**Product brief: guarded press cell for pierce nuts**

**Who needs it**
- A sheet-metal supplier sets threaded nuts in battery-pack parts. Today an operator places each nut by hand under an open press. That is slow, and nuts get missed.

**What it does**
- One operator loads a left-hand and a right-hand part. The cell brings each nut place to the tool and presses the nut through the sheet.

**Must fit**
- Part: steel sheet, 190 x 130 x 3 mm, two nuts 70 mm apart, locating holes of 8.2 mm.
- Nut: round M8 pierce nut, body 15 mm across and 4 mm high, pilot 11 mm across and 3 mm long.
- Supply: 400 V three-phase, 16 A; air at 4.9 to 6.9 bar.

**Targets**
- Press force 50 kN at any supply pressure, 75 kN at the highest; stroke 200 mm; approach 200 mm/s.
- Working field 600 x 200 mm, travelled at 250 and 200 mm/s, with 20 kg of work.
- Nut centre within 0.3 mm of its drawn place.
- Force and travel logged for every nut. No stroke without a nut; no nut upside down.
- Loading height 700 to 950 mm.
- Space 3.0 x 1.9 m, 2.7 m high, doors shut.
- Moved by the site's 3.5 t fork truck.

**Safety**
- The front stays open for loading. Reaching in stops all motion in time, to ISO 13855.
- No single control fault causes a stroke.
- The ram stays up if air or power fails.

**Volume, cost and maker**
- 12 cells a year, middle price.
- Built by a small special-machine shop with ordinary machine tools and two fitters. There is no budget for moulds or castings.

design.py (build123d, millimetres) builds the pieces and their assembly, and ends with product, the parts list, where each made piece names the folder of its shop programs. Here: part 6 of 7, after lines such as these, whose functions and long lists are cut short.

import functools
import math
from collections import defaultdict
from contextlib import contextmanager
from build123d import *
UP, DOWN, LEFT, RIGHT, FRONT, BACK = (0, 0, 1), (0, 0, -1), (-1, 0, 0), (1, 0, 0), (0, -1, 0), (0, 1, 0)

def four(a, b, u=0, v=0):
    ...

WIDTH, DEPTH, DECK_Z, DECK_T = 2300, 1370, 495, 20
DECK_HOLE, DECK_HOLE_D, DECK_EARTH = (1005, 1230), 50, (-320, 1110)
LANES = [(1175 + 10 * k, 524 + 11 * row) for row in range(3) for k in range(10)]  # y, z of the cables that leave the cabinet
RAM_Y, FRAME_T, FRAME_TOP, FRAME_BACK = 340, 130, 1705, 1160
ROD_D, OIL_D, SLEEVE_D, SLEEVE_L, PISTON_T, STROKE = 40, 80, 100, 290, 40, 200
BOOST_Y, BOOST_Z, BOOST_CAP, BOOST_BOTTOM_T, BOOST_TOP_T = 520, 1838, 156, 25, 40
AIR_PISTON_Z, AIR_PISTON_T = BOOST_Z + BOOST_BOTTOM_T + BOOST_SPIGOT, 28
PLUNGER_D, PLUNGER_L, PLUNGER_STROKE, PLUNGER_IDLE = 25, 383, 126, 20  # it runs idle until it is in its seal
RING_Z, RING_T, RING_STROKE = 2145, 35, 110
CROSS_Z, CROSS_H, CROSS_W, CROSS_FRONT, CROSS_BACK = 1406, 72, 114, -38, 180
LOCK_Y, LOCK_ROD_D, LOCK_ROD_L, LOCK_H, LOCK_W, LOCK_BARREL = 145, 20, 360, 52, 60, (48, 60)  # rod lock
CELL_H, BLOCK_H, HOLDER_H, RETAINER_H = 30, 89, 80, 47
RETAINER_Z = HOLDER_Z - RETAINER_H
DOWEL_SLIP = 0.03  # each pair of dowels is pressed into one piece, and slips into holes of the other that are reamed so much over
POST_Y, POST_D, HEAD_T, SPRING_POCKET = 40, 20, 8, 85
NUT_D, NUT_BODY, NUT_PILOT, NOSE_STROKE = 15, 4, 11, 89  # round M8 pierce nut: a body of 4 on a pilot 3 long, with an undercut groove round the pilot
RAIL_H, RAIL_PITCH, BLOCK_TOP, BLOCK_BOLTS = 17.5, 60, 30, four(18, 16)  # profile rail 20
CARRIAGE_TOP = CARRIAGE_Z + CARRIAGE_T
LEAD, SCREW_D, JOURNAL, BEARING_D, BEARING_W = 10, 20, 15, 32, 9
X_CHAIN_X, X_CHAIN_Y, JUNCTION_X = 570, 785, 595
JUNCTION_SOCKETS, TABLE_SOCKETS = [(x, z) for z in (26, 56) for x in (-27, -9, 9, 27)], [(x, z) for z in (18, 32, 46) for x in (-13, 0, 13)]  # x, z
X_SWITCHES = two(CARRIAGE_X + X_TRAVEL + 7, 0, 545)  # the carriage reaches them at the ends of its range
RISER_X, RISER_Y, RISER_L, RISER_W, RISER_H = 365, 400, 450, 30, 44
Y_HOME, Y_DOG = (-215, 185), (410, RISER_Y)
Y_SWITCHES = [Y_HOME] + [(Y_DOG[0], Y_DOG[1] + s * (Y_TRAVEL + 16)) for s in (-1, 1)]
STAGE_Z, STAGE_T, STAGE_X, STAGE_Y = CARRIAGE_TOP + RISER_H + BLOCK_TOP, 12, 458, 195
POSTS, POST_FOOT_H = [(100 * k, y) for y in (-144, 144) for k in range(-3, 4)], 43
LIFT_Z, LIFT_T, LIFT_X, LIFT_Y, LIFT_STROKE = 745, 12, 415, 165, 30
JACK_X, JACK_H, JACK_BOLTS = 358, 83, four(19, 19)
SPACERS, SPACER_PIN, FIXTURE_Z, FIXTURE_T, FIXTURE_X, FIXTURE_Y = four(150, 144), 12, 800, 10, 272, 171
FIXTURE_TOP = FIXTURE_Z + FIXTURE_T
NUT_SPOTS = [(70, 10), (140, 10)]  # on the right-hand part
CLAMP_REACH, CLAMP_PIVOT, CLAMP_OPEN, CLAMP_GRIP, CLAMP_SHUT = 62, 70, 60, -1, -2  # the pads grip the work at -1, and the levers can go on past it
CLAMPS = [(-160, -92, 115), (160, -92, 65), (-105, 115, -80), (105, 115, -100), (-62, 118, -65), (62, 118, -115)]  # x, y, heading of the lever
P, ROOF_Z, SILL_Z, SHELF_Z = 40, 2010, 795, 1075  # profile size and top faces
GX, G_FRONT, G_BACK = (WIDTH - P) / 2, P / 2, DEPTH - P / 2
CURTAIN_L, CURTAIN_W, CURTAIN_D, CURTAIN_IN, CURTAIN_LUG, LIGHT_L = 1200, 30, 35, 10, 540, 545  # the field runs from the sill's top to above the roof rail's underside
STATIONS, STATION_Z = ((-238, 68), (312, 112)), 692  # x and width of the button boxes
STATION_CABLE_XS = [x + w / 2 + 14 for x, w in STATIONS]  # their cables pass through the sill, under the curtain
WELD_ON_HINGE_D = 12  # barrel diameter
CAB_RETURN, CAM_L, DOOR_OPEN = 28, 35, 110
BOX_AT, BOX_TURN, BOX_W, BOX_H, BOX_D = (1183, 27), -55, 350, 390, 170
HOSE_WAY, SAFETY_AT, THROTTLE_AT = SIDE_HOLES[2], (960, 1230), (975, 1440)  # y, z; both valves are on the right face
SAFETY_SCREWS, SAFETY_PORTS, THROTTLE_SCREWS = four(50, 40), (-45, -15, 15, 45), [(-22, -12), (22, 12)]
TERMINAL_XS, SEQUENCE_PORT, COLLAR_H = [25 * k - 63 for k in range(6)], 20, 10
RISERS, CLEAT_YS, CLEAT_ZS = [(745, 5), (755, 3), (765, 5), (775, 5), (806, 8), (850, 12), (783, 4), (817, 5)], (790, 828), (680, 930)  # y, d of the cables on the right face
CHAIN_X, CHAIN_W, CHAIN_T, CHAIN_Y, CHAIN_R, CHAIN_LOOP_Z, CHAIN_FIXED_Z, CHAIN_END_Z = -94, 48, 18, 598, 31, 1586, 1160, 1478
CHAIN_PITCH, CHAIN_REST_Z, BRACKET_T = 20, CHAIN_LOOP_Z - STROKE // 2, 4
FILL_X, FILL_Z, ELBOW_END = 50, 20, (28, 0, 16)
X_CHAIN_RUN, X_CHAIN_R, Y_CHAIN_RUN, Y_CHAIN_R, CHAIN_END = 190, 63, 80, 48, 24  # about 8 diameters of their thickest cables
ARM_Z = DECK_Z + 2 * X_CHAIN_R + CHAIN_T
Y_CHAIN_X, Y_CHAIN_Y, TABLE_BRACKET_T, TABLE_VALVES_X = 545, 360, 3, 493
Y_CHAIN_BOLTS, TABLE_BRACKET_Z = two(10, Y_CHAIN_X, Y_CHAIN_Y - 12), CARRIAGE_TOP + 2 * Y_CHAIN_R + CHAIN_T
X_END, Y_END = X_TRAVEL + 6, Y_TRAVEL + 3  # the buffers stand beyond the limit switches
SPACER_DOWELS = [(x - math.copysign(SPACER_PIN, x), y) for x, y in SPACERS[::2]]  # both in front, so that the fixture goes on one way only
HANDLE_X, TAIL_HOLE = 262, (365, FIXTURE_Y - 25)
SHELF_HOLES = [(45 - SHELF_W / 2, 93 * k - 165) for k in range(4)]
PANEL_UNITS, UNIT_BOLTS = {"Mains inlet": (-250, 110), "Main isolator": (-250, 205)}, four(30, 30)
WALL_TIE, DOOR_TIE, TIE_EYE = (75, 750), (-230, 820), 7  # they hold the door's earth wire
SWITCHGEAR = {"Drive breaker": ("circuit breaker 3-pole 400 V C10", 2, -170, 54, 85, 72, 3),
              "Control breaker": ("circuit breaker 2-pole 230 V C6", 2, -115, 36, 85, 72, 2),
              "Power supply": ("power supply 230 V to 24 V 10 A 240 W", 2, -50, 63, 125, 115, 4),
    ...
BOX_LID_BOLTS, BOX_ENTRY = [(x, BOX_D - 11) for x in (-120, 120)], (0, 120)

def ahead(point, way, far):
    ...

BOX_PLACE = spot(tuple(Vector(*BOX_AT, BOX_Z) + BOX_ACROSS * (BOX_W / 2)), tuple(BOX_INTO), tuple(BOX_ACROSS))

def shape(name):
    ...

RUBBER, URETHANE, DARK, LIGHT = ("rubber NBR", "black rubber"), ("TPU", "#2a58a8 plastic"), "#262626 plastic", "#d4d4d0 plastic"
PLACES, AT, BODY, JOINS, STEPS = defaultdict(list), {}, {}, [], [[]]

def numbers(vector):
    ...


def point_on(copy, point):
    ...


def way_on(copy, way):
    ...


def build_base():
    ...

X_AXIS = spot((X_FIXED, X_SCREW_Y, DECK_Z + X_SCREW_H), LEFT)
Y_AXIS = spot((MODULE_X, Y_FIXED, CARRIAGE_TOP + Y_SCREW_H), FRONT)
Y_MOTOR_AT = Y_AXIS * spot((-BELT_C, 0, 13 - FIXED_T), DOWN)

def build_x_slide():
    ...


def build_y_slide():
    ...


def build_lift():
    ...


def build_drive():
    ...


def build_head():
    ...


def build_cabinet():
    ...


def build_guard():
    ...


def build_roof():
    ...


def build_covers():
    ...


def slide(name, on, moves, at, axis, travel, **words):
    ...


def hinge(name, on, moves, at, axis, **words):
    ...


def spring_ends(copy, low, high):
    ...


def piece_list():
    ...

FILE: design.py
def cables():
    found, lanes, poles = [], iter(range(99)), iter(range(99))
    black, grey, orange, green, air, pale = "black rubber", "#77797c plastic", "#e07820 plastic", "#2a8a48 plastic", "#6c7076 plastic", "#d0d2d0 plastic"

    def run(d, finish, *route, r=None):
        """route: corners, and between them the name of the body that carries the next ones. Corners are rounded to three diameters."""
        body, marks = "frame", []
        for item in route:
            if isinstance(item, str):
                body = item
            else:
                marks.append((body, Vector(*item)))
        through = []
        for k, ((on_a, a), (on_b, b)) in enumerate(zip(marks, marks[1:])):
            ends = (k > 0, k < len(marks) - 2)
            way, cut = (b - a).normalized(), min(r or 3.2 * d, (b - a).length / max(1, sum(ends)))
            first, last = a + way * cut * ends[0], b - way * cut * ends[1]
            through += [[on, [round(v, 1) for v in p], numbers(way)] for on, p in [(on_a, first)] + [(on_b, last)] * ((last - first).length > 0.5)]
        found.append({"d": d, "finish": finish, "through": through})

    def terminal(name, pole, row):
        *_, w, h, deep, count = SWITCHGEAR[name]
        return point_on(name + "-1", (w * ((pole + 0.5) / count - 0.5), 0.6 * deep, row * (h / 2 - 7)))

    def drive_plug(k, z):
        return point_on(f"Servo drive-{k}", (-11, 172, z))

    def link(d, a, b, y=1278):
        run(d, grey, a, (a[0], y, a[2]), (b[0], y, b[2]), b)

    def out(x, start=None):
        """From the terminal strip or a drive through the cabinet's exit and along the deck to x. Gives the corners, and the lane's y and z."""
        k = next(lanes)
        y, z = LANES[k]
        a = start or terminal("Signal terminals", next(poles), -1)
        down = [(a[0], 1295, a[2]), (a[0], 1295, 640), (a[0], y, 640)] if start else [(a[0], y, a[2])]
        return [a, *down, (a[0], y, z), (x, y, z)], y, z

    inlet, switch = (point_on(f"{name}-1", (0, 0, -45)) for name in PANEL_UNITS)
    run(10, black, inlet, (inlet[0], 1235, inlet[2]), (switch[0], 1235, switch[2] - 12), ahead(switch, DOWN, 12))
    feed = terminal("Power terminals", 2, 1)
    run(10, black, ahead(switch, UP, 12), (switch[0], 1205, switch[2] + 12), (switch[0], 1205, feed[2]), (feed[0], 1205, feed[2]), feed)
    for d, a, b in ((8, ("Power terminals", 4, 1), ("Drive breaker", 0, 1)), (6, ("Power terminals", 8, 1), ("Control breaker", 0, 1)), (8, ("Drive breaker", 1, -1), ("First contactor", 1, 1)),
                    (8, ("First contactor", 1, -1), ("Second contactor", 1, 1)), (6, ("Control breaker", 0, -1), ("Power supply", 0, -1)), (6, ("Control breaker", 1, -1), ("Power terminals", 11, 1)),
                    (6, ("Power supply", 3, 1), ("Circuit protector", 1, 1)), (5, ("Circuit protector", 0, -1), ("PLC", 0, 1)), (5, ("Circuit protector", 1, -1), ("Safety relay", 0, 1)),
                    (5, ("Circuit protector", 2, -1), ("Force amplifier", 0, 1)), (5, ("Circuit protector", 3, -1), ("Signal terminals", 23, 1)),
                    (4, ("Safety relay", 7, 1), ("First contactor", 3, -1)), (4, ("Safety relay", 9, 1), ("Second contactor", 3, -1)), (8, ("PLC", 8, -1), ("Signal terminals", 2, 1)),
                    (4, ("Safety relay", 2, 1), ("PLC", 13, 1)), (8, ("Safety relay", 8, -1), ("Signal terminals", 8, 1)), (6, ("Force amplifier", 2, -1), ("Signal terminals", 14, 1)), (4, ("Force amplifier", 5, 1), ("PLC", 15, 1))):
        link(d, terminal(*a), terminal(*b))
    for k in (1, 2):
        link(8, terminal("Second contactor", k - 1, -1), drive_plug(k, 55), 1295)
        link(5, terminal("PLC", 2 * k, -1), drive_plug(k, 35), 1285)
        link(4, terminal("Safety relay", 2 * k, -1), drive_plug(k, 45), 1304)
    floor_lug, panel_lug, door_lug, deck_lug, low_lug, high_lug = ([point_on(f"Earth lug-{k}", (x, 0, 3.2)) for x in (45, 20)] for k in range(1, 7))
    earth = [terminal("Power terminals", pole, -1) for pole in (13, 14, 15, 12, 9)]
    run(4, green, earth[0], (earth[0][0], floor_lug[0][1], earth[0][2]), (*floor_lug[0][:2], 600), *floor_lug)
    run(4, green, earth[1], (earth[1][0], 1285, earth[1][2]), (panel_lug[0][0], 1285, panel_lug[0][2]), *panel_lug)
    wall_tie, door_tie = (point_on(f"Tie base-{k}", (0, 0, TIE_EYE)) for k in (1, 2))
    run(4, green, earth[4], (earth[4][0], 1180, earth[4][2]), (wall_tie[0], 1180, 800), ahead(wall_tie, DOWN, 250), ahead(wall_tie, UP, 110), (-1050, 1250, 1440),
        "door", ahead(door_tie, UP, 80), (*door_tie[:2], door_lug[0][2]), *door_lug)  # with a loop for the hinge
    route, y, z = out(deck_lug[0][0], earth[3])
    run(4, green, *route, (deck_lug[0][0], 1150, z), *deck_lug)

    # slides
    for d, colour, plug, z_drive in ((8, orange, (-54, 0, -104), -50), (6, black, (-52, 0, -136), -5)):
        end = point_on("X motor-1", plug)
        route, y, z = out(end[0], drive_plug(1, z_drive))
        run(d, colour, *route, (end[0], 950, end[2]), end)
    for x, y in X_SWITCHES:
        route, lane, z = out(-345 if x < 0 else 1080)
        side = [(-345, 1000, 499), (x, 1000, 499)] if x < 0 else [(1080, 600, 499), (x, 600, 499)]
        run(4, black, *route, *side, (x, y + 9, 499))

    def socket(k, way):
        x, z = JUNCTION_SOCKETS[k]
        return point_on("Junction box-1", (x, way[1] * (25 + COLLAR_H), z))

    def safety_port(k, way):
        return point_on("Safety valve-1", (SAFETY_PORTS[k], way[1] * (55 + COLLAR_H), 35))

    low, high, loop, tail = DECK_Z + CHAIN_T / 2, ARM_Z - CHAIN_T / 2, X_CHAIN_X + X_CHAIN_RUN + X_CHAIN_R, X_CHAIN_X - 40
    for k, (d, colour, start) in enumerate(((8, orange, drive_plug(2, -50)), (6, black, drive_plug(2, -5)), (6, black, None))):
        y, x, end = X_CHAIN_Y + (-5, 6, 16)[k], tail - 40 + 12 * k, socket(k, BACK)
        run(d, colour, *out(x, start)[0], (x, y, low), (loop, y, low), "carriage", (loop, y, high), (tail, y, high), (tail, 870, high), (end[0], 870, end[2]), end, r=X_CHAIN_R)
    y, x, supply = X_CHAIN_Y - 16, tail - 52, safety_port(2, FRONT)
    air_to_carriage = [supply, (*supply[:2], 530), (x, 880, 530), (x, y, low), (loop, y, low), "carriage", (loop, y, high), (tail, y, high), (tail, 660, 590)]
    for dy in (-16, 0, 16):  # the links of the carrier that bend
        y, x = X_CHAIN_Y + dy, X_CHAIN_X + CHAIN_END
        run(15, DARK, (x, y, low), (loop, y, low), "carriage", (loop, y, high), (x, y, high), r=X_CHAIN_R)

    def from_box(k):
        end = socket(k, FRONT)
        return ["carriage", end, (end[0], 700, end[2]), (end[0], 660, 590)]

    def behind(k, z):
        """From the field box to the carriage's rear edge."""
        return [*from_box(k), (490, rear_y - 8, 585), (410, rear_y - 8, 585), (390, rear_y, z)]

    rear_y, home_x, flat = 643, RISER_X - RISER_W / 2 - 6, CARRIAGE_TOP + 3
    for k, (d, colour, plug) in enumerate(((8, orange, (-44, 0, -84)), (6, black, (-42, 0, -116)))):
        end, z = point_on("Y motor-1", plug), 536 + 10 * k
        run(d, colour, *behind(k, z), (-410, rear_y, z), (-460, 668, z), (-710, 668, end[2]), (-710, end[1], end[2]), end)
    run(4, pale, *behind(2, 554), (335, rear_y, 554), (home_x, 600, flat), (home_x, Y_HOME[1] + 30, flat), (Y_HOME[0], Y_HOME[1] + 30, flat), (Y_HOME[0], Y_HOME[1] + 9, flat))
    for k, (x, y) in enumerate(Y_SWITCHES[1:]):
        lane = 506 - 6 * k
        run(4, pale, *from_box(4 + k), (lane + 50, 630, 590), (lane, 580, flat), (lane, y, flat), (x + 18, y, flat))

    def table_port(k):
        x, z = TABLE_SOCKETS[k]
        return point_on("Table valves-1", (x, 43, z))

    low, high, loop = CARRIAGE_TOP + CHAIN_T / 2, TABLE_BRACKET_Z - CHAIN_T / 2, Y_CHAIN_Y - Y_CHAIN_RUN - Y_CHAIN_R
    for k, (d, colour, route) in enumerate(((6, air, air_to_carriage), (5, black, from_box(7)))):
        x, end = Y_CHAIN_X + 8 * k - 4, table_port(2 + 3 * k)
        run(d, colour, *route, (x, 560, low), (x, loop, low), "cross table", (x, loop, high), (x, 450, high), (end[0], 450, end[2]), end, r=Y_CHAIN_R)
    for dx in (-16, 0, 16):  # the links of the carrier that bend
        x, y = Y_CHAIN_X + dx, Y_CHAIN_Y - CHAIN_END
        run(15, DARK, "carriage", (x, y, low), (x, loop, low), "cross table", (x, loop, high), (x, y, high), r=Y_CHAIN_R)
    ends = [(6, point_on(f"Lift fitting-{k}", (0, 0, 19))) for k in range(1, 5)] + [(4, point_on(f"Lift cylinder-{k}", (-16, 27, JACK_H / 2))) for k in (1, 2)]
    for (d, end), k, z in zip(ends, (1, 4, 0, 3, 7, 6), (629, 636, 640, 648, 643, 656)):
        start, y = table_port(k), RAM_Y + (185 if end[0] < 0 else 75)
        run(d, pale, "cross table", start, (start[0], y, start[2]), (450, y, z), (end[0], y, z if end[0] < 0 else end[2]), (end[0], RAM_Y + 70, end[2]), end)

    def clamp_port(k, z):
        """A lane on the fixture, the way from it to the clamp's back, and the port there."""
        x, y, _ = CLAMPS[k]
        port, knee = (point_on(f"Clamp body-{k + 1}", (u, 0, z)) for u in (-20, -34))
        low, rear, side = FIXTURE_TOP + z / 6, RAM_Y + FIXTURE_Y - 3, math.copysign(269, x)
        return [*([(side, rear, low), (side, RAM_Y - 162, low), (knee[0], RAM_Y - 162, low)] if y < 0 else [(knee[0], rear, low)]), knee, port]

    for k, (z, chain) in enumerate((z, chain) for z in (18, 42) for chain in ((1,), (3, 5, 4, 2, 0))):  # hose and sensor lead run from clamp to clamp
        u, v = four(3, 3, TAIL_HOLE[0], RAM_Y + TAIL_HOLE[1])[k]
        start = point_on("Table valves-1", (*four(10, 10, 0, 20)[k], 59))
        run(4, pale, "cross table", start, (*start[:2], 790), "fixture", (470, v, 765), (u, v, 772), (u, v, FIXTURE_TOP + 20), (310, v + 20, FIXTURE_TOP + z / 6), *clamp_port(chain[0], z))
        for a, b in zip(chain, chain[1:]):
            run(4, pale, "fixture", *clamp_port(a, z)[::-1], *clamp_port(b, z))

    # press: cables and hoses climb the frame's right side, and cross under its throat
    half, top = FRAME_T / 2, CHAIN_LOOP_Z + CHAIN_R

    def through_carrier(x):
        return [(x, CHAIN_Y + CHAIN_R, 1110), (x, CHAIN_Y + CHAIN_R, top), "ram", (x, CHAIN_Y - CHAIN_R, top), (x, CHAIN_Y - CHAIN_R, 1440)]

    def climb(k, z):
        (y, d), (route, _, lane_z) = RISERS[k], out(half + 8)
        return [d, grey, *route, (half + 8, y, lane_z), (half + 8, y, z)]

    def lead_to_ram(k, x):
        return [*climb(k, 1056), (half + 8, 600, 1056), (x, 600, 1056), *through_carrier(x)]

    def under_valves(x, out_of_face, drop):
        port = point_on("Valve terminal-1", (x, -42 - COLLAR_H, out_of_face))
        return [port, ahead(port, DOWN, drop)]

    def hose_to_ram(k, x):
        port, knee = under_valves(TERMINAL_XS[k], 37, 70 - 8 * k)
        return [port, knee, (x, CHAIN_Y + CHAIN_R, knee[2]), *through_carrier(x)]

    for dx in (-16, 0, 16):  # the links of the carrier that bend
        x = CHAIN_X + dx
        run(15, DARK, (x, CHAIN_Y + CHAIN_R, CHAIN_REST_Z), (x, CHAIN_Y + CHAIN_R, top), "ram", (x, CHAIN_Y - CHAIN_R, top), (x, CHAIN_Y - CHAIN_R, CHAIN_LOOP_Z - 1), r=CHAIN_R)
    cell = point_on("Load cell-1", (20, 30, CELL_H / 2))
    run(*lead_to_ram(0, CHAIN_X + 17), (CHAIN_X + 17, 535, 1391), (cell[0], 535, 1391), cell, r=CHAIN_R)
    sensor = point_on("Nut sensor-1", (0, 0, 27))
    run(*lead_to_ram(1, CHAIN_X + 10), (CHAIN_X + 10, 535, 1380), (45, 535, 1380), (45, 470, 1270), (45, 440, 1200), "nose", (55, 400, 1040), (55, RAM_Y, sensor[2]), sensor, r=CHAIN_R)
    lock = RAM_Y + LOCK_Y - LOCK_W / 2 + 4
    run(*lead_to_ram(6, CHAIN_X + 4), (CHAIN_X + 4, lock, 1440), (CHAIN_X + 4, lock, 1516), (-CROSS_W / 2, lock, 1516), r=CHAIN_R)
    run(6, air, *hose_to_ram(3, CHAIN_X - 17), (CHAIN_X - 17, lock, 1440), (CHAIN_X - 17, lock, 1495), (-CROSS_W / 2, lock, 1495), r=CHAIN_R)
    run(4, air, *hose_to_ram(4, CHAIN_X - 10), (-105, 500, 1400), "nose", (-105, RAM_Y - 4, 1360), (-105, RAM_Y - 4, 1300), r=CHAIN_R)
    nozzle = point_on("Blast nozzle-1", (0, 0, 14))
    run(4, air, *hose_to_ram(5, CHAIN_X - 3), (-97, 500, 1390), "nose", (-97, 400, 1300), (-70, 400, 1060), (nozzle[0], 400, nozzle[2]), nozzle, r=CHAIN_R)
    run(*climb(2, 1200), (half + 8, 559, 1200), (45, 559, 1200))
    plug, knee = under_valves(88, 12, 66)
    run(*climb(4, knee[2]), (half + 8, 660, knee[2]), (knee[0], 660, knee[2]), knee, plug)
    regulator = AT["Regulator-1"].position
    run(*climb(3, 1470), (regulator.X, 640, 1470), (regulator.X, regulator.Y + 85, 1470))
    plug = point_on("Safety valve-1", (-60 - COLLAR_H, 0, 14))
    run(*climb(7, 1150), (plug[0] + 10, 832, plug[2]), (plug[0] + 10, 868, plug[2]), plug)

    y, d = RISERS[5]
    run(d, air, (DECK_HOLE[0], DEPTH + 60, 6), (*DECK_HOLE, 6), (*DECK_HOLE, 560), (250, 1100, 560), (half + 8, y + 80, 560), (half + 8, y, 560), (half + 8, y, 1380), (140, y, 1440),
        (regulator.X - 10, 680, 1440), (regulator.X - 10, regulator.Y + 85, 1440))
    to_power, to_approach, to_return, inlet = (safety_port(k, BACK) for k in range(4))
    run(12, air, (regulator.X + 10, regulator.Y + 85, 1440), (regulator.X + 10, inlet[1], 1440), (*inlet[:2], 1370), inlet)
    supply, (port, knee) = safety_port(3, FRONT), under_valves(-88, 12, 80)
    run(8, air, supply, (*supply[:2], knee[2]), (supply[0], 645, knee[2]), (knee[0], 645, knee[2]), knee, port)
    back, approach, power = (point_on(f"Air fitting-{k}", ELBOW_END) for k in (1, 2, 3))
    under, over, pilot = (point_on("Approach throttle-1", at) for at in ((0, -30 - COLLAR_H, 15), (0, 30 + COLLAR_H, 15), (-30 - COLLAR_H, 15, 15)))
    run(12, air, to_return, ahead(to_return, UP, 30), ahead(under, DOWN, 30), under)
    run(12, air, over, (*over[:2], 1620), (back[0], 412, 1620), (back[0], 412, back[2]), back)
    run(12, air, to_approach, (*to_approach[:2], 1640), (half + 30, 424, 1640), (approach[0], 424, approach[2]), approach)
    into, out_of, sensing = (point_on("Sequence valve-1", at) for at in ((-SEQUENCE_PORT, 26 + COLLAR_H, 22), (SEQUENCE_PORT, 26 + COLLAR_H, 22), (0, 52, 22)))
    y, z = HOSE_WAY
    run(12, air, to_power, (*to_power[:2], z - 4), (to_power[0] + 10, y + 8, z - 4), (into[0], y + 8, z - 4), into)
    run(12, air, out_of, (out_of[0], y - 8, z - 4), (half + 54, y - 8, z - 4), (half + 54, y - 8, 1660), (power[0], BOOST_Y, 1660), power)
    run(4, air, pilot, ahead(pilot, FRONT, 40), (half + 25, y, z + 10), (sensing[0], y, z + 10), sensing)  # the return line's falling pressure starts the power stroke

    # guard: along the inner faces of the profiles
    def to_corner(side, k):
        route, _, z = out(-358 if side < 0 else 1098 - 6 * k)
        x, deck = side * (1098 - 6 * k), DECK_Z + 3
        return [*route, *([(-358, 1060 - 6 * k, deck), (x, 1060 - 6 * k, deck)] if side < 0 else [(x, 1100, deck)]), (x, 46, deck)], x

    for side in (-1, 1):
        route, x = to_corner(side, 0)
        run(5, black, *route, (x, 46, SILL_Z + 35), (x, 0, SILL_Z + 35))
        route, x = to_corner(side, 1)
        (at, wide), hole, z = STATIONS[side > 0], STATION_CABLE_XS[side > 0], SILL_Z - P / 2
        run(5, grey, *route, (x, 46, z), (hole, 46, z), (hole, -14, z), (hole, -14, 712), (at + wide / 2, -14, 712), r=8)
    route, x = to_corner(-1, 2)
    run(5, grey, *route, (x, 46, 600), (-1106, 44, 800), (-1106, 44, 1950), (-1096, 54, 1990), (-1096, 54, ROOF_Z + 30), (-GX + 12, G_FRONT + 14, ROOF_Z + 30))
    route, x = to_corner(-1, 3)
    run(5, grey, *route, (x, 46, 600), (-1106, 50, 800), (-1106, 44, 1966), (-1060, 34, 1966), (-330, 34, 1966), (-310, G_FRONT, 1958), (-LIGHT_L / 2, G_FRONT, 1958))
    entry, inside = (numbers((BOX_PLACE * Pos(x, *BOX_ENTRY)).position) for x in (-BOX_W / 2 - 40, -130))
    run(5, grey, *(point_on(f"{name}-1", (50, 0, z)) for name, z in (("Press monitor", 50), ("Press monitor", 85), ("Touch panel", 85), ("Touch panel", 50))))
    route, y, z = out(DECK_HOLE[0] + 14)
    run(8, grey, *route[:-1], (DECK_HOLE[0] - 60, y, z), (DECK_HOLE[0] + 14, DECK_HOLE[1], z), (DECK_HOLE[0] + 14, DECK_HOLE[1], 460), (1060, 160, 460), (1060, 110, 390), (1157, 110, 390),
        (1157, 110, 1290), (1175, 135, 1400), entry, inside, *(point_on("Press monitor-1", (-50, 0, z)) for z in (105, 50)))
    hole = point_on("Shelf-1", (*SHELF_HOLES[0], 0))[:2]
    route, y, z = out(hole[0] - 30, earth[2])
    run(4, green, *route, (*low_lug[0][:2], z + 30), *low_lug)
    run(4, green, *low_lug[::-1], (*low_lug[0][:2], 750), (hole[0], hole[1] + 9, 750), (hole[0], hole[1] + 9, 1030), (*high_lug[0][:2], 1030), *high_lug)
    route, y, z = out(hole[0] - 60, terminal("Power terminals", 11, -1))
    run(8, black, *route, (*hole, z), (*hole, 850), (675, hole[1], 850))
    run(6, black, (675, hole[1], 900), (*hole, 900), (*hole, SHELF_Z + 20), (900, 1150, SHELF_Z + 20), (900, 1016, 1260), (838, 1016, 1260))
    return found


if __name__ == "__main__":
    for build in (build_base, build_x_slide, build_y_slide, build_lift, build_drive, build_head, build_guard, build_cabinet, build_roof, build_covers):
        build()
    assembly = Compound(children=[
        *[at * shape("Foot plate") for at in PLACES["Foot plate"]],  # Foot plate
        *[at * shape("Corner leg") for at in PLACES["Corner leg"]],  # Corner leg
        *[at * shape("Middle leg") for at in PLACES["Middle leg"]],  # Middle leg
        *[at * shape("Bay beam") for at in PLACES["Bay beam"]],  # Bay beam
        *[at * shape("Cross beam") for at in PLACES["Cross beam"]],  # Cross beam
        *[at * shape("Sole plate") for at in PLACES["Sole plate"]],  # Sole plate
        *[at * shape("Frame pad") for at in PLACES["Frame pad"]],  # Frame pad
        *[at * shape("Long beam") for at in PLACES["Long beam"]],  # Long beam
        *[at * shape("Bed beam") for at in PLACES["Bed beam"]],  # Bed beam
        *[at * shape("Bed pad") for at in PLACES["Bed pad"]],  # Bed pad
        *[at * shape("Fork pocket") for at in PLACES["Fork pocket"]],  # Fork pocket
        *[at * shape("Gusset") for at in PLACES["Gusset"]],  # Gusset
        *[at * shape("Deck") for at in PLACES["Deck"]],  # Deck
        *[at * shape("Foot") for at in PLACES["Foot"]],  # Foot
        *[at * shape("Foot stem") for at in PLACES["Foot stem"]],  # Foot stem
        *[at * shape("Foot nut") for at in PLACES["Foot nut"]],  # Foot nut
        *[at * shape("Cable tray") for at in PLACES["Cable tray"]],  # Cable tray
        *[at * shape("Button screw M6x12") for at in PLACES["Button screw M6x12"]],  # Button screw M6x12
        *[at * shape("Deck grommet") for at in PLACES["Deck grommet"]],  # Deck grommet
        *[at * shape("C-frame") for at in PLACES["C-frame"]],  # C-frame
        *[at * shape("Cap screw M20x65") for at in PLACES["Cap screw M20x65"]],  # Cap screw M20x65
        *[at * shape("Drip tray") for at in PLACES["Drip tray"]],  # Drip tray
        *[at * shape("Bin holder") for at in PLACES["Bin holder"]],  # Bin holder
        *[at * shape("Button screw M5x12") for at in PLACES["Button screw M5x12"]],  # Button screw M5x12
        *[at * shape("Slug bin") for at in PLACES["Slug bin"]],  # Slug bin
        *[at * shape("Slide bed") for at in PLACES["Slide bed"]],  # Slide bed
        *[at * shape("Cap screw M6x20") for at in PLACES["Cap screw M6x20"]],  # Cap screw M6x20
        *[at * shape("Die dowel") for at in PLACES["Die dowel"]],  # Die dowel
        *[at * shape("Die post") for at in PLACES["Die post"]],  # Die post
        *[at * shape("Cap screw M8x30") for at in PLACES["Cap screw M8x30"]],  # Cap screw M8x30
        *[at * shape("Die") for at in PLACES["Die"]],  # Die
        *[at * shape("Set screw M5x5") for at in PLACES["Set screw M5x5"]],  # Set screw M5x5
        *[at * shape("X rail") for at in PLACES["X rail"]],  # X rail
        *[at * shape("Cap screw M5x20") for at in PLACES["Cap screw M5x20"]],  # Cap screw M5x20
        *[at * shape("Rail block") for at in PLACES["Rail block"]],  # Rail block
        *[at * shape("X stop") for at in PLACES["X stop"]],  # X stop
        *[at * shape("Cap screw M5x35") for at in PLACES["Cap screw M5x35"]],  # Cap screw M5x35
        *[at * shape("X buffer") for at in PLACES["X buffer"]],  # X buffer
        *[at * shape("Limit switch") for at in PLACES["Limit switch"]],  # Limit switch
        *[at * shape("Cap screw M4x20") for at in PLACES["Cap screw M4x20"]],  # Cap screw M4x20
        *[at * shape("Carriage plate") for at in PLACES["Carriage plate"]],  # Carriage plate
        *[at * shape("Cap screw M5x16") for at in PLACES["Cap screw M5x16"]],  # Cap screw M5x16
        *[at * shape("X screw") for at in PLACES["X screw"]],  # X screw
        *[at * shape("X ball nut") for at in PLACES["X ball nut"]],  # X ball nut
        *[at * shape("X nut block") for at in PLACES["X nut block"]],  # X nut block
        *[at * shape("Fixed block") for at in PLACES["Fixed block"]],  # Fixed block
        *[at * shape("Thrust inner ring") for at in PLACES["Thrust inner ring"]],  # Thrust inner ring
        *[at * shape("Thrust outer ring") for at in PLACES["Thrust outer ring"]],  # Thrust outer ring
        *[at * shape("Bearing retainer") for at in PLACES["Bearing retainer"]],  # Bearing retainer
        *[at * shape("Cap screw M4x12") for at in PLACES["Cap screw M4x12"]],  # Cap screw M4x12
        *[at * shape("Lock nut") for at in PLACES["Lock nut"]],  # Lock nut
        *[at * shape("Floating inner ring") for at in PLACES["Floating inner ring"]],  # Floating inner ring
        *[at * shape("Floating outer ring") for at in PLACES["Floating outer ring"]],  # Floating outer ring
        *[at * shape("Circlip") for at in PLACES["Circlip"]],  # Circlip
        *[at * shape("Floating block") for at in PLACES["Floating block"]],  # Floating block
        *[at * shape("Coupling") for at in PLACES["Coupling"]],  # Coupling

        *[at * shape("Cap screw M8x80") for at in PLACES["Cap screw M8x80"]],  # Cap screw M8x80
        *[at * shape("Thrust dowel") for at in PLACES["Thrust dowel"]],  # Thrust dowel
        *[at * shape("Motor bracket") for at in PLACES["Motor bracket"]],  # Motor bracket
        *[at * shape("X motor") for at in PLACES["X motor"]],  # X motor
        *[at * shape("X rotor") for at in PLACES["X rotor"]],  # X rotor
        *[at * shape("Carrier riser") for at in PLACES["Carrier riser"]],  # Carrier riser
        *[at * shape("X carrier fixed end") for at in PLACES["X carrier fixed end"]],  # X carrier fixed end
        *[at * shape("X carrier moving end") for at in PLACES["X carrier moving end"]],  # X carrier moving end
        *[at * shape("Carrier arm") for at in PLACES["Carrier arm"]],  # Carrier arm
        *[at * shape("Cap screw M6x90") for at in PLACES["Cap screw M6x90"]],  # Cap screw M6x90
        *[at * shape("Button screw M4x10") for at in PLACES["Button screw M4x10"]],  # Button screw M4x10
        *[at * shape("Junction box") for at in PLACES["Junction box"]],  # Junction box
        *[at * shape("Riser") for at in PLACES["Riser"]],  # Riser
        *[at * shape("Y rail") for at in PLACES["Y rail"]],  # Y rail
        *[at * shape("Y stop") for at in PLACES["Y stop"]],  # Y stop
        *[at * shape("Y buffer") for at in PLACES["Y buffer"]],  # Y buffer
        *[at * shape("Module housing") for at in PLACES["Module housing"]],  # Module housing
        *[at * shape("Y screw") for at in PLACES["Y screw"]],  # Y screw
        *[at * shape("Y ball nut") for at in PLACES["Y ball nut"]],  # Y ball nut
        *[at * shape("Slider") for at in PLACES["Slider"]],  # Slider
        *[at * shape("Module back") for at in PLACES["Module back"]],  # Module back
        *[at * shape("Module front") for at in PLACES["Module front"]],  # Module front
        *[at * shape("Cap screw M4x25") for at in PLACES["Cap screw M4x25"]],  # Cap screw M4x25
        *[at * shape("Y motor") for at in PLACES["Y motor"]],  # Y motor
        *[at * shape("Y rotor") for at in PLACES["Y rotor"]],  # Y rotor
        *[at * shape("Motor washer") for at in PLACES["Motor washer"]],  # Motor washer
        *[at * shape("Cap screw M4x16") for at in PLACES["Cap screw M4x16"]],  # Cap screw M4x16
        *[at * shape("Screw pulley") for at in PLACES["Screw pulley"]],  # Screw pulley
        *[at * shape("Motor pulley") for at in PLACES["Motor pulley"]],  # Motor pulley
        *[at * shape("Belt") for at in PLACES["Belt"]],  # Belt
        *[at * shape("Set screw M5x6") for at in PLACES["Set screw M5x6"]],  # Set screw M5x6
        *[at * shape("Belt cover") for at in PLACES["Belt cover"]],  # Belt cover
        *[at * shape("Cap screw M4x40") for at in PLACES["Cap screw M4x40"]],  # Cap screw M4x40
        *[at * shape("Module lid") for at in PLACES["Module lid"]],  # Module lid
        *[at * shape("Button screw M4x8") for at in PLACES["Button screw M4x8"]],  # Button screw M4x8
        *[at * shape("Slider plate") for at in PLACES["Slider plate"]],  # Slider plate
        *[at * shape("Cross plate") for at in PLACES["Cross plate"]],  # Cross plate
        *[at * shape("Spring post") for at in PLACES["Spring post"]],  # Spring post
        *[at * shape("Cap screw M8x25") for at in PLACES["Cap screw M8x25"]],  # Cap screw M8x25
        *[at * shape("Guide upright") for at in PLACES["Guide upright"]],  # Guide upright
        *[at * shape("Cap screw M6x25") for at in PLACES["Cap screw M6x25"]],  # Cap screw M6x25
        *[at * shape("Lift block") for at in PLACES["Lift block"]],  # Lift block
        *[at * shape("Cap screw M3x12") for at in PLACES["Cap screw M3x12"]],  # Cap screw M3x12
        *[at * shape("Switch dog") for at in PLACES["Switch dog"]],  # Switch dog
        *[at * shape("Cap screw M5x12") for at in PLACES["Cap screw M5x12"]],  # Cap screw M5x12
        *[at * shape("Drive link") for at in PLACES["Drive link"]],  # Drive link
        *[at * shape("Cap screw M6x16") for at in PLACES["Cap screw M6x16"]],  # Cap screw M6x16
        *[at * shape("Y carrier fixed end") for at in PLACES["Y carrier fixed end"]],  # Y carrier fixed end
        *[at * shape("Y carrier moving end") for at in PLACES["Y carrier moving end"]],  # Y carrier moving end
        *[at * shape("Table bracket") for at in PLACES["Table bracket"]],  # Table bracket
        *[at * shape("Button screw M6x14") for at in PLACES["Button screw M6x14"]],  # Button screw M6x14
        *[at * shape("Table valves") for at in PLACES["Table valves"]],  # Table valves
        *[at * shape("Cap screw M4x10") for at in PLACES["Cap screw M4x10"]],  # Cap screw M4x10
        *[at * shape("Lift stop") for at in PLACES["Lift stop"]],  # Lift stop
        *[at * shape("Stop nut") for at in PLACES["Stop nut"]],  # Stop nut
        *[at * shape("Lift cylinder") for at in PLACES["Lift cylinder"]],  # Lift cylinder
        *[at * shape("Lift rod") for at in PLACES["Lift rod"]],  # Lift rod
        *[at * shape("Cap screw M5x80") for at in PLACES["Cap screw M5x80"]],  # Cap screw M5x80
        *[at * shape("Lift fitting") for at in PLACES["Lift fitting"]],  # Lift fitting
        *[at * shape("Lift spring") for at in PLACES["Lift spring"]],  # Lift spring
        *[at * shape("Lift frame") for at in PLACES["Lift frame"]],  # Lift frame
        *[at * shape("Guide hanger") for at in PLACES["Guide hanger"]],  # Guide hanger
        *[at * shape("Lift rail") for at in PLACES["Lift rail"]],  # Lift rail
        *[at * shape("Post cap") for at in PLACES["Post cap"]],  # Post cap
        *[at * shape("Cap screw M6x12") for at in PLACES["Cap screw M6x12"]],  # Cap screw M6x12
        *[at * shape("Cap screw M8x20") for at in PLACES["Cap screw M8x20"]],  # Cap screw M8x20
        *[at * shape("Fixture dowel") for at in PLACES["Fixture dowel"]],  # Fixture dowel
        *[at * shape("Fixture spacer") for at in PLACES["Fixture spacer"]],  # Fixture spacer
        *[at * shape("Fixture plate") for at in PLACES["Fixture plate"]],  # Fixture plate
        *[at * shape("Work rest") for at in PLACES["Work rest"]],  # Work rest
        *[at * shape("Locating pin") for at in PLACES["Locating pin"]],  # Locating pin
        *[at * shape("Handle") for at in PLACES["Handle"]],  # Handle
        *[at * shape("Workpiece") for at in PLACES["Workpiece"]],  # Workpiece
        *[at * shape("Clamp body") for at in PLACES["Clamp body"]],  # Clamp body
        *[at * shape("Clamp lever") for at in PLACES["Clamp lever"]],  # Clamp lever
        *[at * shape("Presser") for at in PLACES["Presser"]],  # Presser
        *[at * shape("Presser nut") for at in PLACES["Presser nut"]],  # Presser nut
        *[at * shape("Presser pad") for at in PLACES["Presser pad"]],  # Presser pad
        *[at * shape("Cap screw M8x65") for at in PLACES["Cap screw M8x65"]],  # Cap screw M8x65
        *[at * shape("Rod cap") for at in PLACES["Rod cap"]],  # Rod cap
        *[at * shape("Rod bush") for at in PLACES["Rod bush"]],  # Rod bush
        *[at * shape("Rod seal") for at in PLACES["Rod seal"]],  # Rod seal
        *[at * shape("Rod wiper") for at in PLACES["Rod wiper"]],  # Rod wiper
        *[at * shape("O-ring 103") for at in PLACES["O-ring 103"]],  # O-ring 103
        *[at * shape("Piston rod") for at in PLACES["Piston rod"]],  # Piston rod
        *[at * shape("Work piston") for at in PLACES["Work piston"]],  # Work piston
        *[at * shape("O-ring 32") for at in PLACES["O-ring 32"]],  # O-ring 32
        *[at * shape("Wear band 110") for at in PLACES["Wear band 110"]],  # Wear band 110
        *[at * shape("Oil ram") for at in PLACES["Oil ram"]],  # Oil ram
        *[at * shape("O-ring 73") for at in PLACES["O-ring 73"]],  # O-ring 73
        *[at * shape("Ram seal") for at in PLACES["Ram seal"]],  # Ram seal
        *[at * shape("Wear band 80") for at in PLACES["Wear band 80"]],  # Wear band 80
        *[at * shape("Work tie rod") for at in PLACES["Work tie rod"]],  # Work tie rod
        *[at * shape("Work barrel") for at in PLACES["Work barrel"]],  # Work barrel
        *[at * shape("Oil cap") for at in PLACES["Oil cap"]],  # Oil cap
        *[at * shape("Oil sleeve") for at in PLACES["Oil sleeve"]],  # Oil sleeve
        *[at * shape("Set screw M6x10") for at in PLACES["Set screw M6x10"]],  # Set screw M6x10
        *[at * shape("Cap screw M12x50") for at in PLACES["Cap screw M12x50"]],  # Cap screw M12x50
        *[at * shape("Air fitting") for at in PLACES["Air fitting"]],  # Air fitting
        *[at * shape("Bridge") for at in PLACES["Bridge"]],  # Bridge
        *[at * shape("O-ring 23") for at in PLACES["O-ring 23"]],  # O-ring 23
        *[at * shape("Oil plug") for at in PLACES["Oil plug"]],  # Oil plug
        *[at * shape("Riser plug") for at in PLACES["Riser plug"]],  # Riser plug
        *[at * shape("Bleed valve") for at in PLACES["Bleed valve"]],  # Bleed valve
        *[at * shape("Cap screw M10x40") for at in PLACES["Cap screw M10x40"]],  # Cap screw M10x40
        *[at * shape("Intensifier barrel") for at in PLACES["Intensifier barrel"]],  # Intensifier barrel
        *[at * shape("Air piston") for at in PLACES["Air piston"]],  # Air piston
        *[at * shape("O-ring 118") for at in PLACES["O-ring 118"]],  # O-ring 118
        *[at * shape("Wear band 125") for at in PLACES["Wear band 125"]],  # Wear band 125
        *[at * shape("Plunger") for at in PLACES["Plunger"]],  # Plunger
        *[at * shape("Intensifier foot") for at in PLACES["Intensifier foot"]],  # Intensifier foot
        *[at * shape("Return spring") for at in PLACES["Return spring"]],  # Return spring
        *[at * shape("Reservoir piston") for at in PLACES["Reservoir piston"]],  # Reservoir piston
        *[at * shape("Plunger seal") for at in PLACES["Plunger seal"]],  # Plunger seal
        *[at * shape("Intensifier head") for at in PLACES["Intensifier head"]],  # Intensifier head
        *[at * shape("Partition") for at in PLACES["Partition"]],  # Partition
        *[at * shape("O-ring 34") for at in PLACES["O-ring 34"]],  # O-ring 34
        *[at * shape("Cap screw M8x90") for at in PLACES["Cap screw M8x90"]],  # Cap screw M8x90
        *[at * shape("Intensifier tie rod") for at in PLACES["Intensifier tie rod"]],  # Intensifier tie rod
        *[at * shape("Cap screw M12x35") for at in PLACES["Cap screw M12x35"]],  # Cap screw M12x35
        *[at * shape("Fill valve") for at in PLACES["Fill valve"]],  # Fill valve
        *[at * shape("Oil gauge") for at in PLACES["Oil gauge"]],  # Oil gauge
        *[at * shape("Cap screw M16x140") for at in PLACES["Cap screw M16x140"]],  # Cap screw M16x140
        *[at * shape("Rod coupler") for at in PLACES["Rod coupler"]],  # Rod coupler
        *[at * shape("Crosshead") for at in PLACES["Crosshead"]],  # Crosshead
        *[at * shape("Guide sleeve") for at in PLACES["Guide sleeve"]],  # Guide sleeve
        *[at * shape("Guide bush") for at in PLACES["Guide bush"]],  # Guide bush
        *[at * shape("Rod lock") for at in PLACES["Rod lock"]],  # Rod lock
        *[at * shape("Cap screw M8x55") for at in PLACES["Cap screw M8x55"]],  # Cap screw M8x55
        *[at * shape("Carrier bracket") for at in PLACES["Carrier bracket"]],  # Carrier bracket
        *[at * shape("Transducer magnet") for at in PLACES["Transducer magnet"]],  # Transducer magnet
        *[at * shape("Load cell") for at in PLACES["Load cell"]],  # Load cell
        *[at * shape("Ram block") for at in PLACES["Ram block"]],  # Ram block
        *[at * shape("Ram dowel") for at in PLACES["Ram dowel"]],  # Ram dowel
        *[at * shape("Cap screw M16x110") for at in PLACES["Cap screw M16x110"]],  # Cap screw M16x110
        *[at * shape("Tool dowel") for at in PLACES["Tool dowel"]],  # Tool dowel
        *[at * shape("Guide rod") for at in PLACES["Guide rod"]],  # Guide rod
        *[at * shape("Lock rod") for at in PLACES["Lock rod"]],  # Lock rod
        *[at * shape("Transducer") for at in PLACES["Transducer"]],  # Transducer
        *[at * shape("Punch holder") for at in PLACES["Punch holder"]],  # Punch holder
        *[at * shape("Nose spring") for at in PLACES["Nose spring"]],  # Nose spring
        *[at * shape("Punch retainer") for at in PLACES["Punch retainer"]],  # Punch retainer
        *[at * shape("Punch") for at in PLACES["Punch"]],  # Punch
        *[at * shape("Nose post") for at in PLACES["Nose post"]],  # Nose post
        *[at * shape("Finger housing") for at in PLACES["Finger housing"]],  # Finger housing
        *[at * shape("Nose dowel") for at in PLACES["Nose dowel"]],  # Nose dowel
        *[at * shape("Nose plate") for at in PLACES["Nose plate"]],  # Nose plate
        *[at * shape("Cap screw M4x30") for at in PLACES["Cap screw M4x30"]],  # Cap screw M4x30
        *[at * shape("Nut stop") for at in PLACES["Nut stop"]],  # Nut stop
        *[at * shape("Nut sensor") for at in PLACES["Nut sensor"]],  # Nut sensor
        *[at * shape("Nut finger") for at in PLACES["Nut finger"]],  # Nut finger
        *[at * shape("Finger screw") for at in PLACES["Finger screw"]],  # Finger screw
        *[at * shape("Nose tube") for at in PLACES["Nose tube"]],  # Nose tube
        *[at * shape("Cap screw M8x50") for at in PLACES["Cap screw M8x50"]],  # Cap screw M8x50
        *[at * shape("Chute") for at in PLACES["Chute"]],  # Chute
        *[at * shape("Chute cover") for at in PLACES["Chute cover"]],  # Chute cover
        *[at * shape("Button screw M3x8") for at in PLACES["Button screw M3x8"]],  # Button screw M3x8
        *[at * shape("Chute plate") for at in PLACES["Chute plate"]],  # Chute plate
        *[at * shape("Escapement") for at in PLACES["Escapement"]],  # Escapement
        *[at * shape("Blast nozzle") for at in PLACES["Blast nozzle"]],  # Blast nozzle
        *[at * shape("Ram carrier fixed end") for at in PLACES["Ram carrier fixed end"]],  # Ram carrier fixed end
        *[at * shape("Ram carrier moving end") for at in PLACES["Ram carrier moving end"]],  # Ram carrier moving end
        *[at * shape("Carrier tray") for at in PLACES["Carrier tray"]],  # Carrier tray
        *[at * shape("Button screw M4x6") for at in PLACES["Button screw M4x6"]],  # Button screw M4x6
        *[at * shape("Valve terminal") for at in PLACES["Valve terminal"]],  # Valve terminal
        *[at * shape("Sequence valve") for at in PLACES["Sequence valve"]],  # Sequence valve
        *[at * shape("Regulator shelf") for at in PLACES["Regulator shelf"]],  # Regulator shelf
        *[at * shape("Regulator") for at in PLACES["Regulator"]],  # Regulator
        *[at * shape("Cap screw M5x10") for at in PLACES["Cap screw M5x10"]],  # Cap screw M5x10
        *[at * shape("Safety valve") for at in PLACES["Safety valve"]],  # Safety valve
        *[at * shape("Cap screw M6x50") for at in PLACES["Cap screw M6x50"]],  # Cap screw M6x50
        *[at * shape("Relief valve") for at in PLACES["Relief valve"]],  # Relief valve
        *[at * shape("Approach throttle") for at in PLACES["Approach throttle"]],  # Approach throttle
        *[at * shape("Cap screw M5x30") for at in PLACES["Cap screw M5x30"]],  # Cap screw M5x30
        *[at * shape("Hose grommet 50") for at in PLACES["Hose grommet 50"]],  # Hose grommet 50
        *[at * shape("Cable clamp") for at in PLACES["Cable clamp"]],  # Cable clamp
        *[at * shape("Cap screw M5x25") for at in PLACES["Cap screw M5x25"]],  # Cap screw M5x25
        *[at * shape("Corner post") for at in PLACES["Corner post"]],  # Corner post
        *[at * shape("Rear post") for at in PLACES["Rear post"]],  # Rear post
        *[at * shape("Side foot rail") for at in PLACES["Side foot rail"]],  # Side foot rail
        *[at * shape("Button screw M8x20") for at in PLACES["Button screw M8x20"]],  # Button screw M8x20
        *[at * shape("Rear left foot rail") for at in PLACES["Rear left foot rail"]],  # Rear left foot rail
        *[at * shape("Rear middle foot rail") for at in PLACES["Rear middle foot rail"]],  # Rear middle foot rail
        *[at * shape("Rear right foot rail") for at in PLACES["Rear right foot rail"]],  # Rear right foot rail
        *[at * shape("Front foot rail") for at in PLACES["Front foot rail"]],  # Front foot rail
        *[at * shape("Front sill") for at in PLACES["Front sill"]],  # Front sill
        *[at * shape("Skirt post") for at in PLACES["Skirt post"]],  # Skirt post
        *[at * shape("Skirt pane") for at in PLACES["Skirt pane"]],  # Skirt pane
        *[at * shape("Skirt gasket") for at in PLACES["Skirt gasket"]],  # Skirt gasket
        *[at * shape("Cap screw M8x45") for at in PLACES["Cap screw M8x45"]],  # Cap screw M8x45
        *[at * shape("Rear sill") for at in PLACES["Rear sill"]],  # Rear sill
        *[at * shape("Short rail") for at in PLACES["Short rail"]],  # Short rail
        *[at * shape("Lower bay pane") for at in PLACES["Lower bay pane"]],  # Lower bay pane
        *[at * shape("Lower bay gasket") for at in PLACES["Lower bay gasket"]],  # Lower bay gasket
        *[at * shape("Upper bay pane") for at in PLACES["Upper bay pane"]],  # Upper bay pane
        *[at * shape("Upper bay gasket") for at in PLACES["Upper bay gasket"]],  # Upper bay gasket
        *[at * shape("Left sill") for at in PLACES["Left sill"]],  # Left sill
        *[at * shape("Side post") for at in PLACES["Side post"]],  # Side post
        *[at * shape("Right rail") for at in PLACES["Right rail"]],  # Right rail
        *[at * shape("Shelf post") for at in PLACES["Shelf post"]],  # Shelf post
        *[at * shape("Shelf side rail") for at in PLACES["Shelf side rail"]],  # Shelf side rail
        *[at * shape("Left pane") for at in PLACES["Left pane"]],  # Left pane
        *[at * shape("Left gasket") for at in PLACES["Left gasket"]],  # Left gasket
        *[at * shape("Left rear pane") for at in PLACES["Left rear pane"]],  # Left rear pane
        *[at * shape("Left rear gasket") for at in PLACES["Left rear gasket"]],  # Left rear gasket
        *[at * shape("Right pane") for at in PLACES["Right pane"]],  # Right pane
        *[at * shape("Right gasket") for at in PLACES["Right gasket"]],  # Right gasket
        *[at * shape("Slot nut") for at in PLACES["Slot nut"]],  # Slot nut
        *[at * shape("Side skirt") for at in PLACES["Side skirt"]],  # Side skirt
        *[at * shape("Cabinet floor") for at in PLACES["Cabinet floor"]],  # Cabinet floor
        *[at * shape("Earth stud") for at in PLACES["Earth stud"]],  # Earth stud
        *[at * shape("Earth lug") for at in PLACES["Earth lug"]],  # Earth lug
        *[at * shape("Earth nut") for at in PLACES["Earth nut"]],  # Earth nut
        *[at * shape("Cabinet shell") for at in PLACES["Cabinet shell"]],  # Cabinet shell
        *[at * shape("Clinch nut") for at in PLACES["Clinch nut"]],  # Clinch nut
        *[at * shape("Cabinet recess") for at in PLACES["Cabinet recess"]],  # Cabinet recess
        *[at * shape("Gear plate") for at in PLACES["Gear plate"]],  # Gear plate
        *[at * shape("Cabinet roof") for at in PLACES["Cabinet roof"]],  # Cabinet roof
        *[at * shape("Tie base") for at in PLACES["Tie base"]],  # Tie base
        *[at * shape("Mounting rail") for at in PLACES["Mounting rail"]],  # Mounting rail
        *[at * shape("Drive breaker") for at in PLACES["Drive breaker"]],  # Drive breaker
        *[at * shape("Control breaker") for at in PLACES["Control breaker"]],  # Control breaker
        *[at * shape("Power supply") for at in PLACES["Power supply"]],  # Power supply
        *[at * shape("Circuit protector") for at in PLACES["Circuit protector"]],  # Circuit protector
        *[at * shape("First contactor") for at in PLACES["First contactor"]],  # First contactor
        *[at * shape("Second contactor") for at in PLACES["Second contactor"]],  # Second contactor
        *[at * shape("PLC") for at in PLACES["PLC"]],  # PLC
        *[at * shape("Safety relay") for at in PLACES["Safety relay"]],  # Safety relay
        *[at * shape("Force amplifier") for at in PLACES["Force amplifier"]],  # Force amplifier
        *[at * shape("Power terminals") for at in PLACES["Power terminals"]],  # Power terminals
        *[at * shape("Signal terminals") for at in PLACES["Signal terminals"]],  # Signal terminals
        *[at * shape("Servo drive") for at in PLACES["Servo drive"]],  # Servo drive
        *[at * shape("Cap screw M4x8") for at in PLACES["Cap screw M4x8"]],  # Cap screw M4x8
        *[at * shape("Cable grommet") for at in PLACES["Cable grommet"]],  # Cable grommet
        *[at * shape("Cabinet panel") for at in PLACES["Cabinet panel"]],  # Cabinet panel
        *[at * shape("Mains inlet") for at in PLACES["Mains inlet"]],  # Mains inlet
        *[at * shape("Main isolator") for at in PLACES["Main isolator"]],  # Main isolator
        *[at * shape("Cabinet door") for at in PLACES["Cabinet door"]],  # Cabinet door
        *[at * shape("Lock barrel") for at in PLACES["Lock barrel"]],  # Lock barrel
        *[at * shape("Barrel nut") for at in PLACES["Barrel nut"]],  # Barrel nut
        *[at * shape("Lock cam") for at in PLACES["Lock cam"]],  # Lock cam
        *[at * shape("Hinge pin half") for at in PLACES["Hinge pin half"]],  # Hinge pin half
        *[at * shape("Hinge ring") for at in PLACES["Hinge ring"]],  # Hinge ring
        *[at * shape("Hinge door half") for at in PLACES["Hinge door half"]],  # Hinge door half
        *[at * shape("Left rafter") for at in PLACES["Left rafter"]],  # Left rafter
        *[at * shape("Middle purlin") for at in PLACES["Middle purlin"]],  # Middle purlin
        *[at * shape("Right rafter") for at in PLACES["Right rafter"]],  # Right rafter
        *[at * shape("Left purlin") for at in PLACES["Left purlin"]],  # Left purlin
        *[at * shape("Left roof rail") for at in PLACES["Left roof rail"]],  # Left roof rail
        *[at * shape("Front roof rail") for at in PLACES["Front roof rail"]],  # Front roof rail
        *[at * shape("Rear roof rail") for at in PLACES["Rear roof rail"]],  # Rear roof rail
        *[at * shape("Front skirt") for at in PLACES["Front skirt"]],  # Front skirt
        *[at * shape("Rear middle skirt") for at in PLACES["Rear middle skirt"]],  # Rear middle skirt
        *[at * shape("Rear right skirt") for at in PLACES["Rear right skirt"]],  # Rear right skirt
        *[at * shape("Lower side panel") for at in PLACES["Lower side panel"]],  # Lower side panel
        *[at * shape("Upper side panel") for at in PLACES["Upper side panel"]],  # Upper side panel
        *[at * shape("Shelf") for at in PLACES["Shelf"]],  # Shelf
        *[at * shape("Shelf grommet") for at in PLACES["Shelf grommet"]],  # Shelf grommet
        *[at * shape("Computer") for at in PLACES["Computer"]],  # Computer
        *[at * shape("Screen") for at in PLACES["Screen"]],  # Screen
        *[at * shape("Rear frame") for at in PLACES["Rear frame"]],  # Rear frame
        *[at * shape("Button screw M6x18") for at in PLACES["Button screw M6x18"]],  # Button screw M6x18
        *[at * shape("Rear pane") for at in PLACES["Rear pane"]],  # Rear pane
        *[at * shape("Button screw M4x12") for at in PLACES["Button screw M4x12"]],  # Button screw M4x12
        *[at * shape("Curtain sender") for at in PLACES["Curtain sender"]],  # Curtain sender
        *[at * shape("Curtain receiver") for at in PLACES["Curtain receiver"]],  # Curtain receiver
        *[at * shape("Work light") for at in PLACES["Work light"]],  # Work light
        *[at * shape("Curtain cover") for at in PLACES["Curtain cover"]],  # Curtain cover
        *[at * shape("Roof bracket") for at in PLACES["Roof bracket"]],  # Roof bracket
        *[at * shape("Tower foot") for at in PLACES["Tower foot"]],  # Tower foot
        *[at * shape("Tower base") for at in PLACES["Tower base"]],  # Tower base
        *[at * shape("Green lamp") for at in PLACES["Green lamp"]],  # Green lamp
        *[at * shape("Tower ring") for at in PLACES["Tower ring"]],  # Tower ring
        *[at * shape("Yellow lamp") for at in PLACES["Yellow lamp"]],  # Yellow lamp
        *[at * shape("Red lamp") for at in PLACES["Red lamp"]],  # Red lamp
        *[at * shape("Tower cap") for at in PLACES["Tower cap"]],  # Tower cap
        *[at * shape("Sill grommet") for at in PLACES["Sill grommet"]],  # Sill grommet
        *[at * shape("Left station bracket") for at in PLACES["Left station bracket"]],  # Left station bracket
        *[at * shape("Left station base") for at in PLACES["Left station base"]],  # Left station base
        *[at * shape("Left station lid") for at in PLACES["Left station lid"]],  # Left station lid
        *[at * shape("Left button bezel") for at in PLACES["Left button bezel"]],  # Left button bezel
        *[at * shape("Left start button") for at in PLACES["Left start button"]],  # Left start button
        *[at * shape("Right station bracket") for at in PLACES["Right station bracket"]],  # Right station bracket
        *[at * shape("Right station base") for at in PLACES["Right station base"]],  # Right station base
        *[at * shape("Right station lid") for at in PLACES["Right station lid"]],  # Right station lid
        *[at * shape("Right button bezel") for at in PLACES["Right button bezel"]],  # Right button bezel
        *[at * shape("Right start button") for at in PLACES["Right start button"]],  # Right start button
        *[at * shape("Stop button") for at in PLACES["Stop button"]],  # Stop button
        *[at * shape("Box arm") for at in PLACES["Box arm"]],  # Box arm
        *[at * shape("Button screw M6x16") for at in PLACES["Button screw M6x16"]],  # Button screw M6x16
        *[at * shape("Box shell") for at in PLACES["Box shell"]],  # Box shell
        *[at * shape("Box blank") for at in PLACES["Box blank"]],  # Box blank
        *[at * shape("Box recess") for at in PLACES["Box recess"]],  # Box recess
        *[at * shape("Box doubler") for at in PLACES["Box doubler"]],  # Box doubler
        *[at * shape("Touch panel") for at in PLACES["Touch panel"]],  # Touch panel
        *[at * shape("Cap screw M3x6") for at in PLACES["Cap screw M3x6"]],  # Cap screw M3x6
        *[at * shape("Press monitor") for at in PLACES["Press monitor"]],  # Press monitor
        *[at * shape("Box grommet") for at in PLACES["Box grommet"]],  # Box grommet
        *[at * shape("Box lid") for at in PLACES["Box lid"]],  # Box lid
    ])
    LEVERS = range(1, len(CLAMPS) + 1)
    (NUT_X, NUT_Y), (NEXT_X, _) = NUT_SPOTS
    product = {
        "name": "Guarded C-frame press cell for pierce nuts",
        "yearly": 12,
        "pieces": piece_list(),
        "bodies": {body: [c for c in BODY if BODY[c] == body] for body in dict.fromkeys(BODY.values())},
        "joins": JOINS,
        # The fixture's dowels stand far apart: their holes in both plates are reamed through jig-bored bushes, so that every fixture goes on
        "tolerances": {name: {"features": [{"at": [x, y, t / 2], "d": d, "size": "H7", "position": 0.04} for x, y in SPACER_DOWELS]}
                       for name, t, d in (("Lift frame", LIFT_T, 10), ("Fixture plate", FIXTURE_T, 10 + DOWEL_SLIP))},
        "joints": [
            slide("x", "frame", "carriage", (0, RAM_Y, DECK_Z + RAIL_H), RIGHT, (-X_END, X_END)),
            slide("y", "carriage", "cross table", (0, RISER_Y, STAGE_Z), BACK, (-Y_END, Y_END)),
            slide("lift", "cross table", "fixture", (0, RAM_Y, LIFT_Z), DOWN, (0, LIFT_STROKE)),
            # The nose doesn't move first: it lands on the work, and is pushed back as the ram goes on
            slide("ram", "frame", "ram", (0, RAM_Y, FRAME_TOP), DOWN, (0, STROKE), after={"x": -NUT_X, "y": -NUT_Y, "lift": LIFT_STROKE, "nose": NOSE_STROKE}),
            slide("nose", "ram", "nose", (0, RAM_Y + POST_Y, RETAINER_Z), UP, (0, NOSE_STROKE), holds_by="load"),
            # Oil ties these two to the ram: the reservoir piston follows the approach, and the plunger drives the last 10 mm
            slide("plunger", "frame", "plunger", (0, BOOST_Y, AIR_PISTON_Z), UP, (0, PLUNGER_STROKE), after={"reservoir": 85}),
            slide("reservoir", "frame", "reservoir", (0, BOOST_Y, RING_Z), UP, (0, RING_STROKE), holds_by="load"),
            hinge("x screw", "frame", "x screw", X_AXIS.position, RIGHT),
            hinge("y screw", "carriage", "y screw", Y_AXIS.position, BACK),
            hinge("y motor", "carriage", "y motor", Y_MOTOR_AT.position, BACK),
            *[hinge(f"clamp {k}", "fixture", f"lever {k}", point_on(f"Clamp body-{k}", (0, 0, CLAMP_PIVOT)), way_on(f"Clamp body-{k}", FRONT), range=[CLAMP_SHUT, CLAMP_OPEN]) for k in LEVERS],
            hinge("door", "frame", "door", point_on("Hinge pin half-1", (0, 0, WELD_ON_HINGE_D / 2)), UP, range=[0, DOOR_OPEN], holds_by="hand", after={"door lock": 90}),
            hinge("door lock", "door", "door lock", AT["Lock cam-1"].position, BACK, range=[0, 90], holds_by=["Lock cam-1", "Lock barrel-1"])],
        "couples": [{"follows": "x screw", "drive": "x", "ratio": -360 / LEAD, "between": ["X screw-1", "X ball nut-1"], "unit": True},
                    {"follows": "y screw", "drive": "y", "ratio": -360 / LEAD, "between": ["Y screw-1", "Y ball nut-1"], "unit": True},
                    {"follows": "y motor", "drive": "y screw", "between": ["Motor pulley-1", "Screw pulley-1"], "belt": "Belt-1"}],
        "springs": [spring_ends("Return spring-1", "plunger", "reservoir"), spring_ends("Nose spring-1", "nose", "ram"),
                    *[spring_ends(f"Lift spring-{k + 1}", "cross table", "fixture") for k in range(len(POSTS))]],
        "stops": [{"joint": "nose", "at": 0, "between": ["Nose post-1", "Punch retainer-1"]}, {"joint": "lift", "at": 0, "between": ["Lift frame-1", "Post cap-1"]},
                  {"joint": "lift", "at": LIFT_STROKE, "between": ["Lift frame-1", "Lift stop-1"]},
                  {"joint": "ram", "at": STROKE, "between": ["Work piston-1", "Rod cap-1"]}],
        "carries": [{"on": ["Fixture plate-1"], "newtons": 200}],
        "bends": [["Nut finger-1", "Punch-1"], ["Nut finger-2", "Punch-1"]],
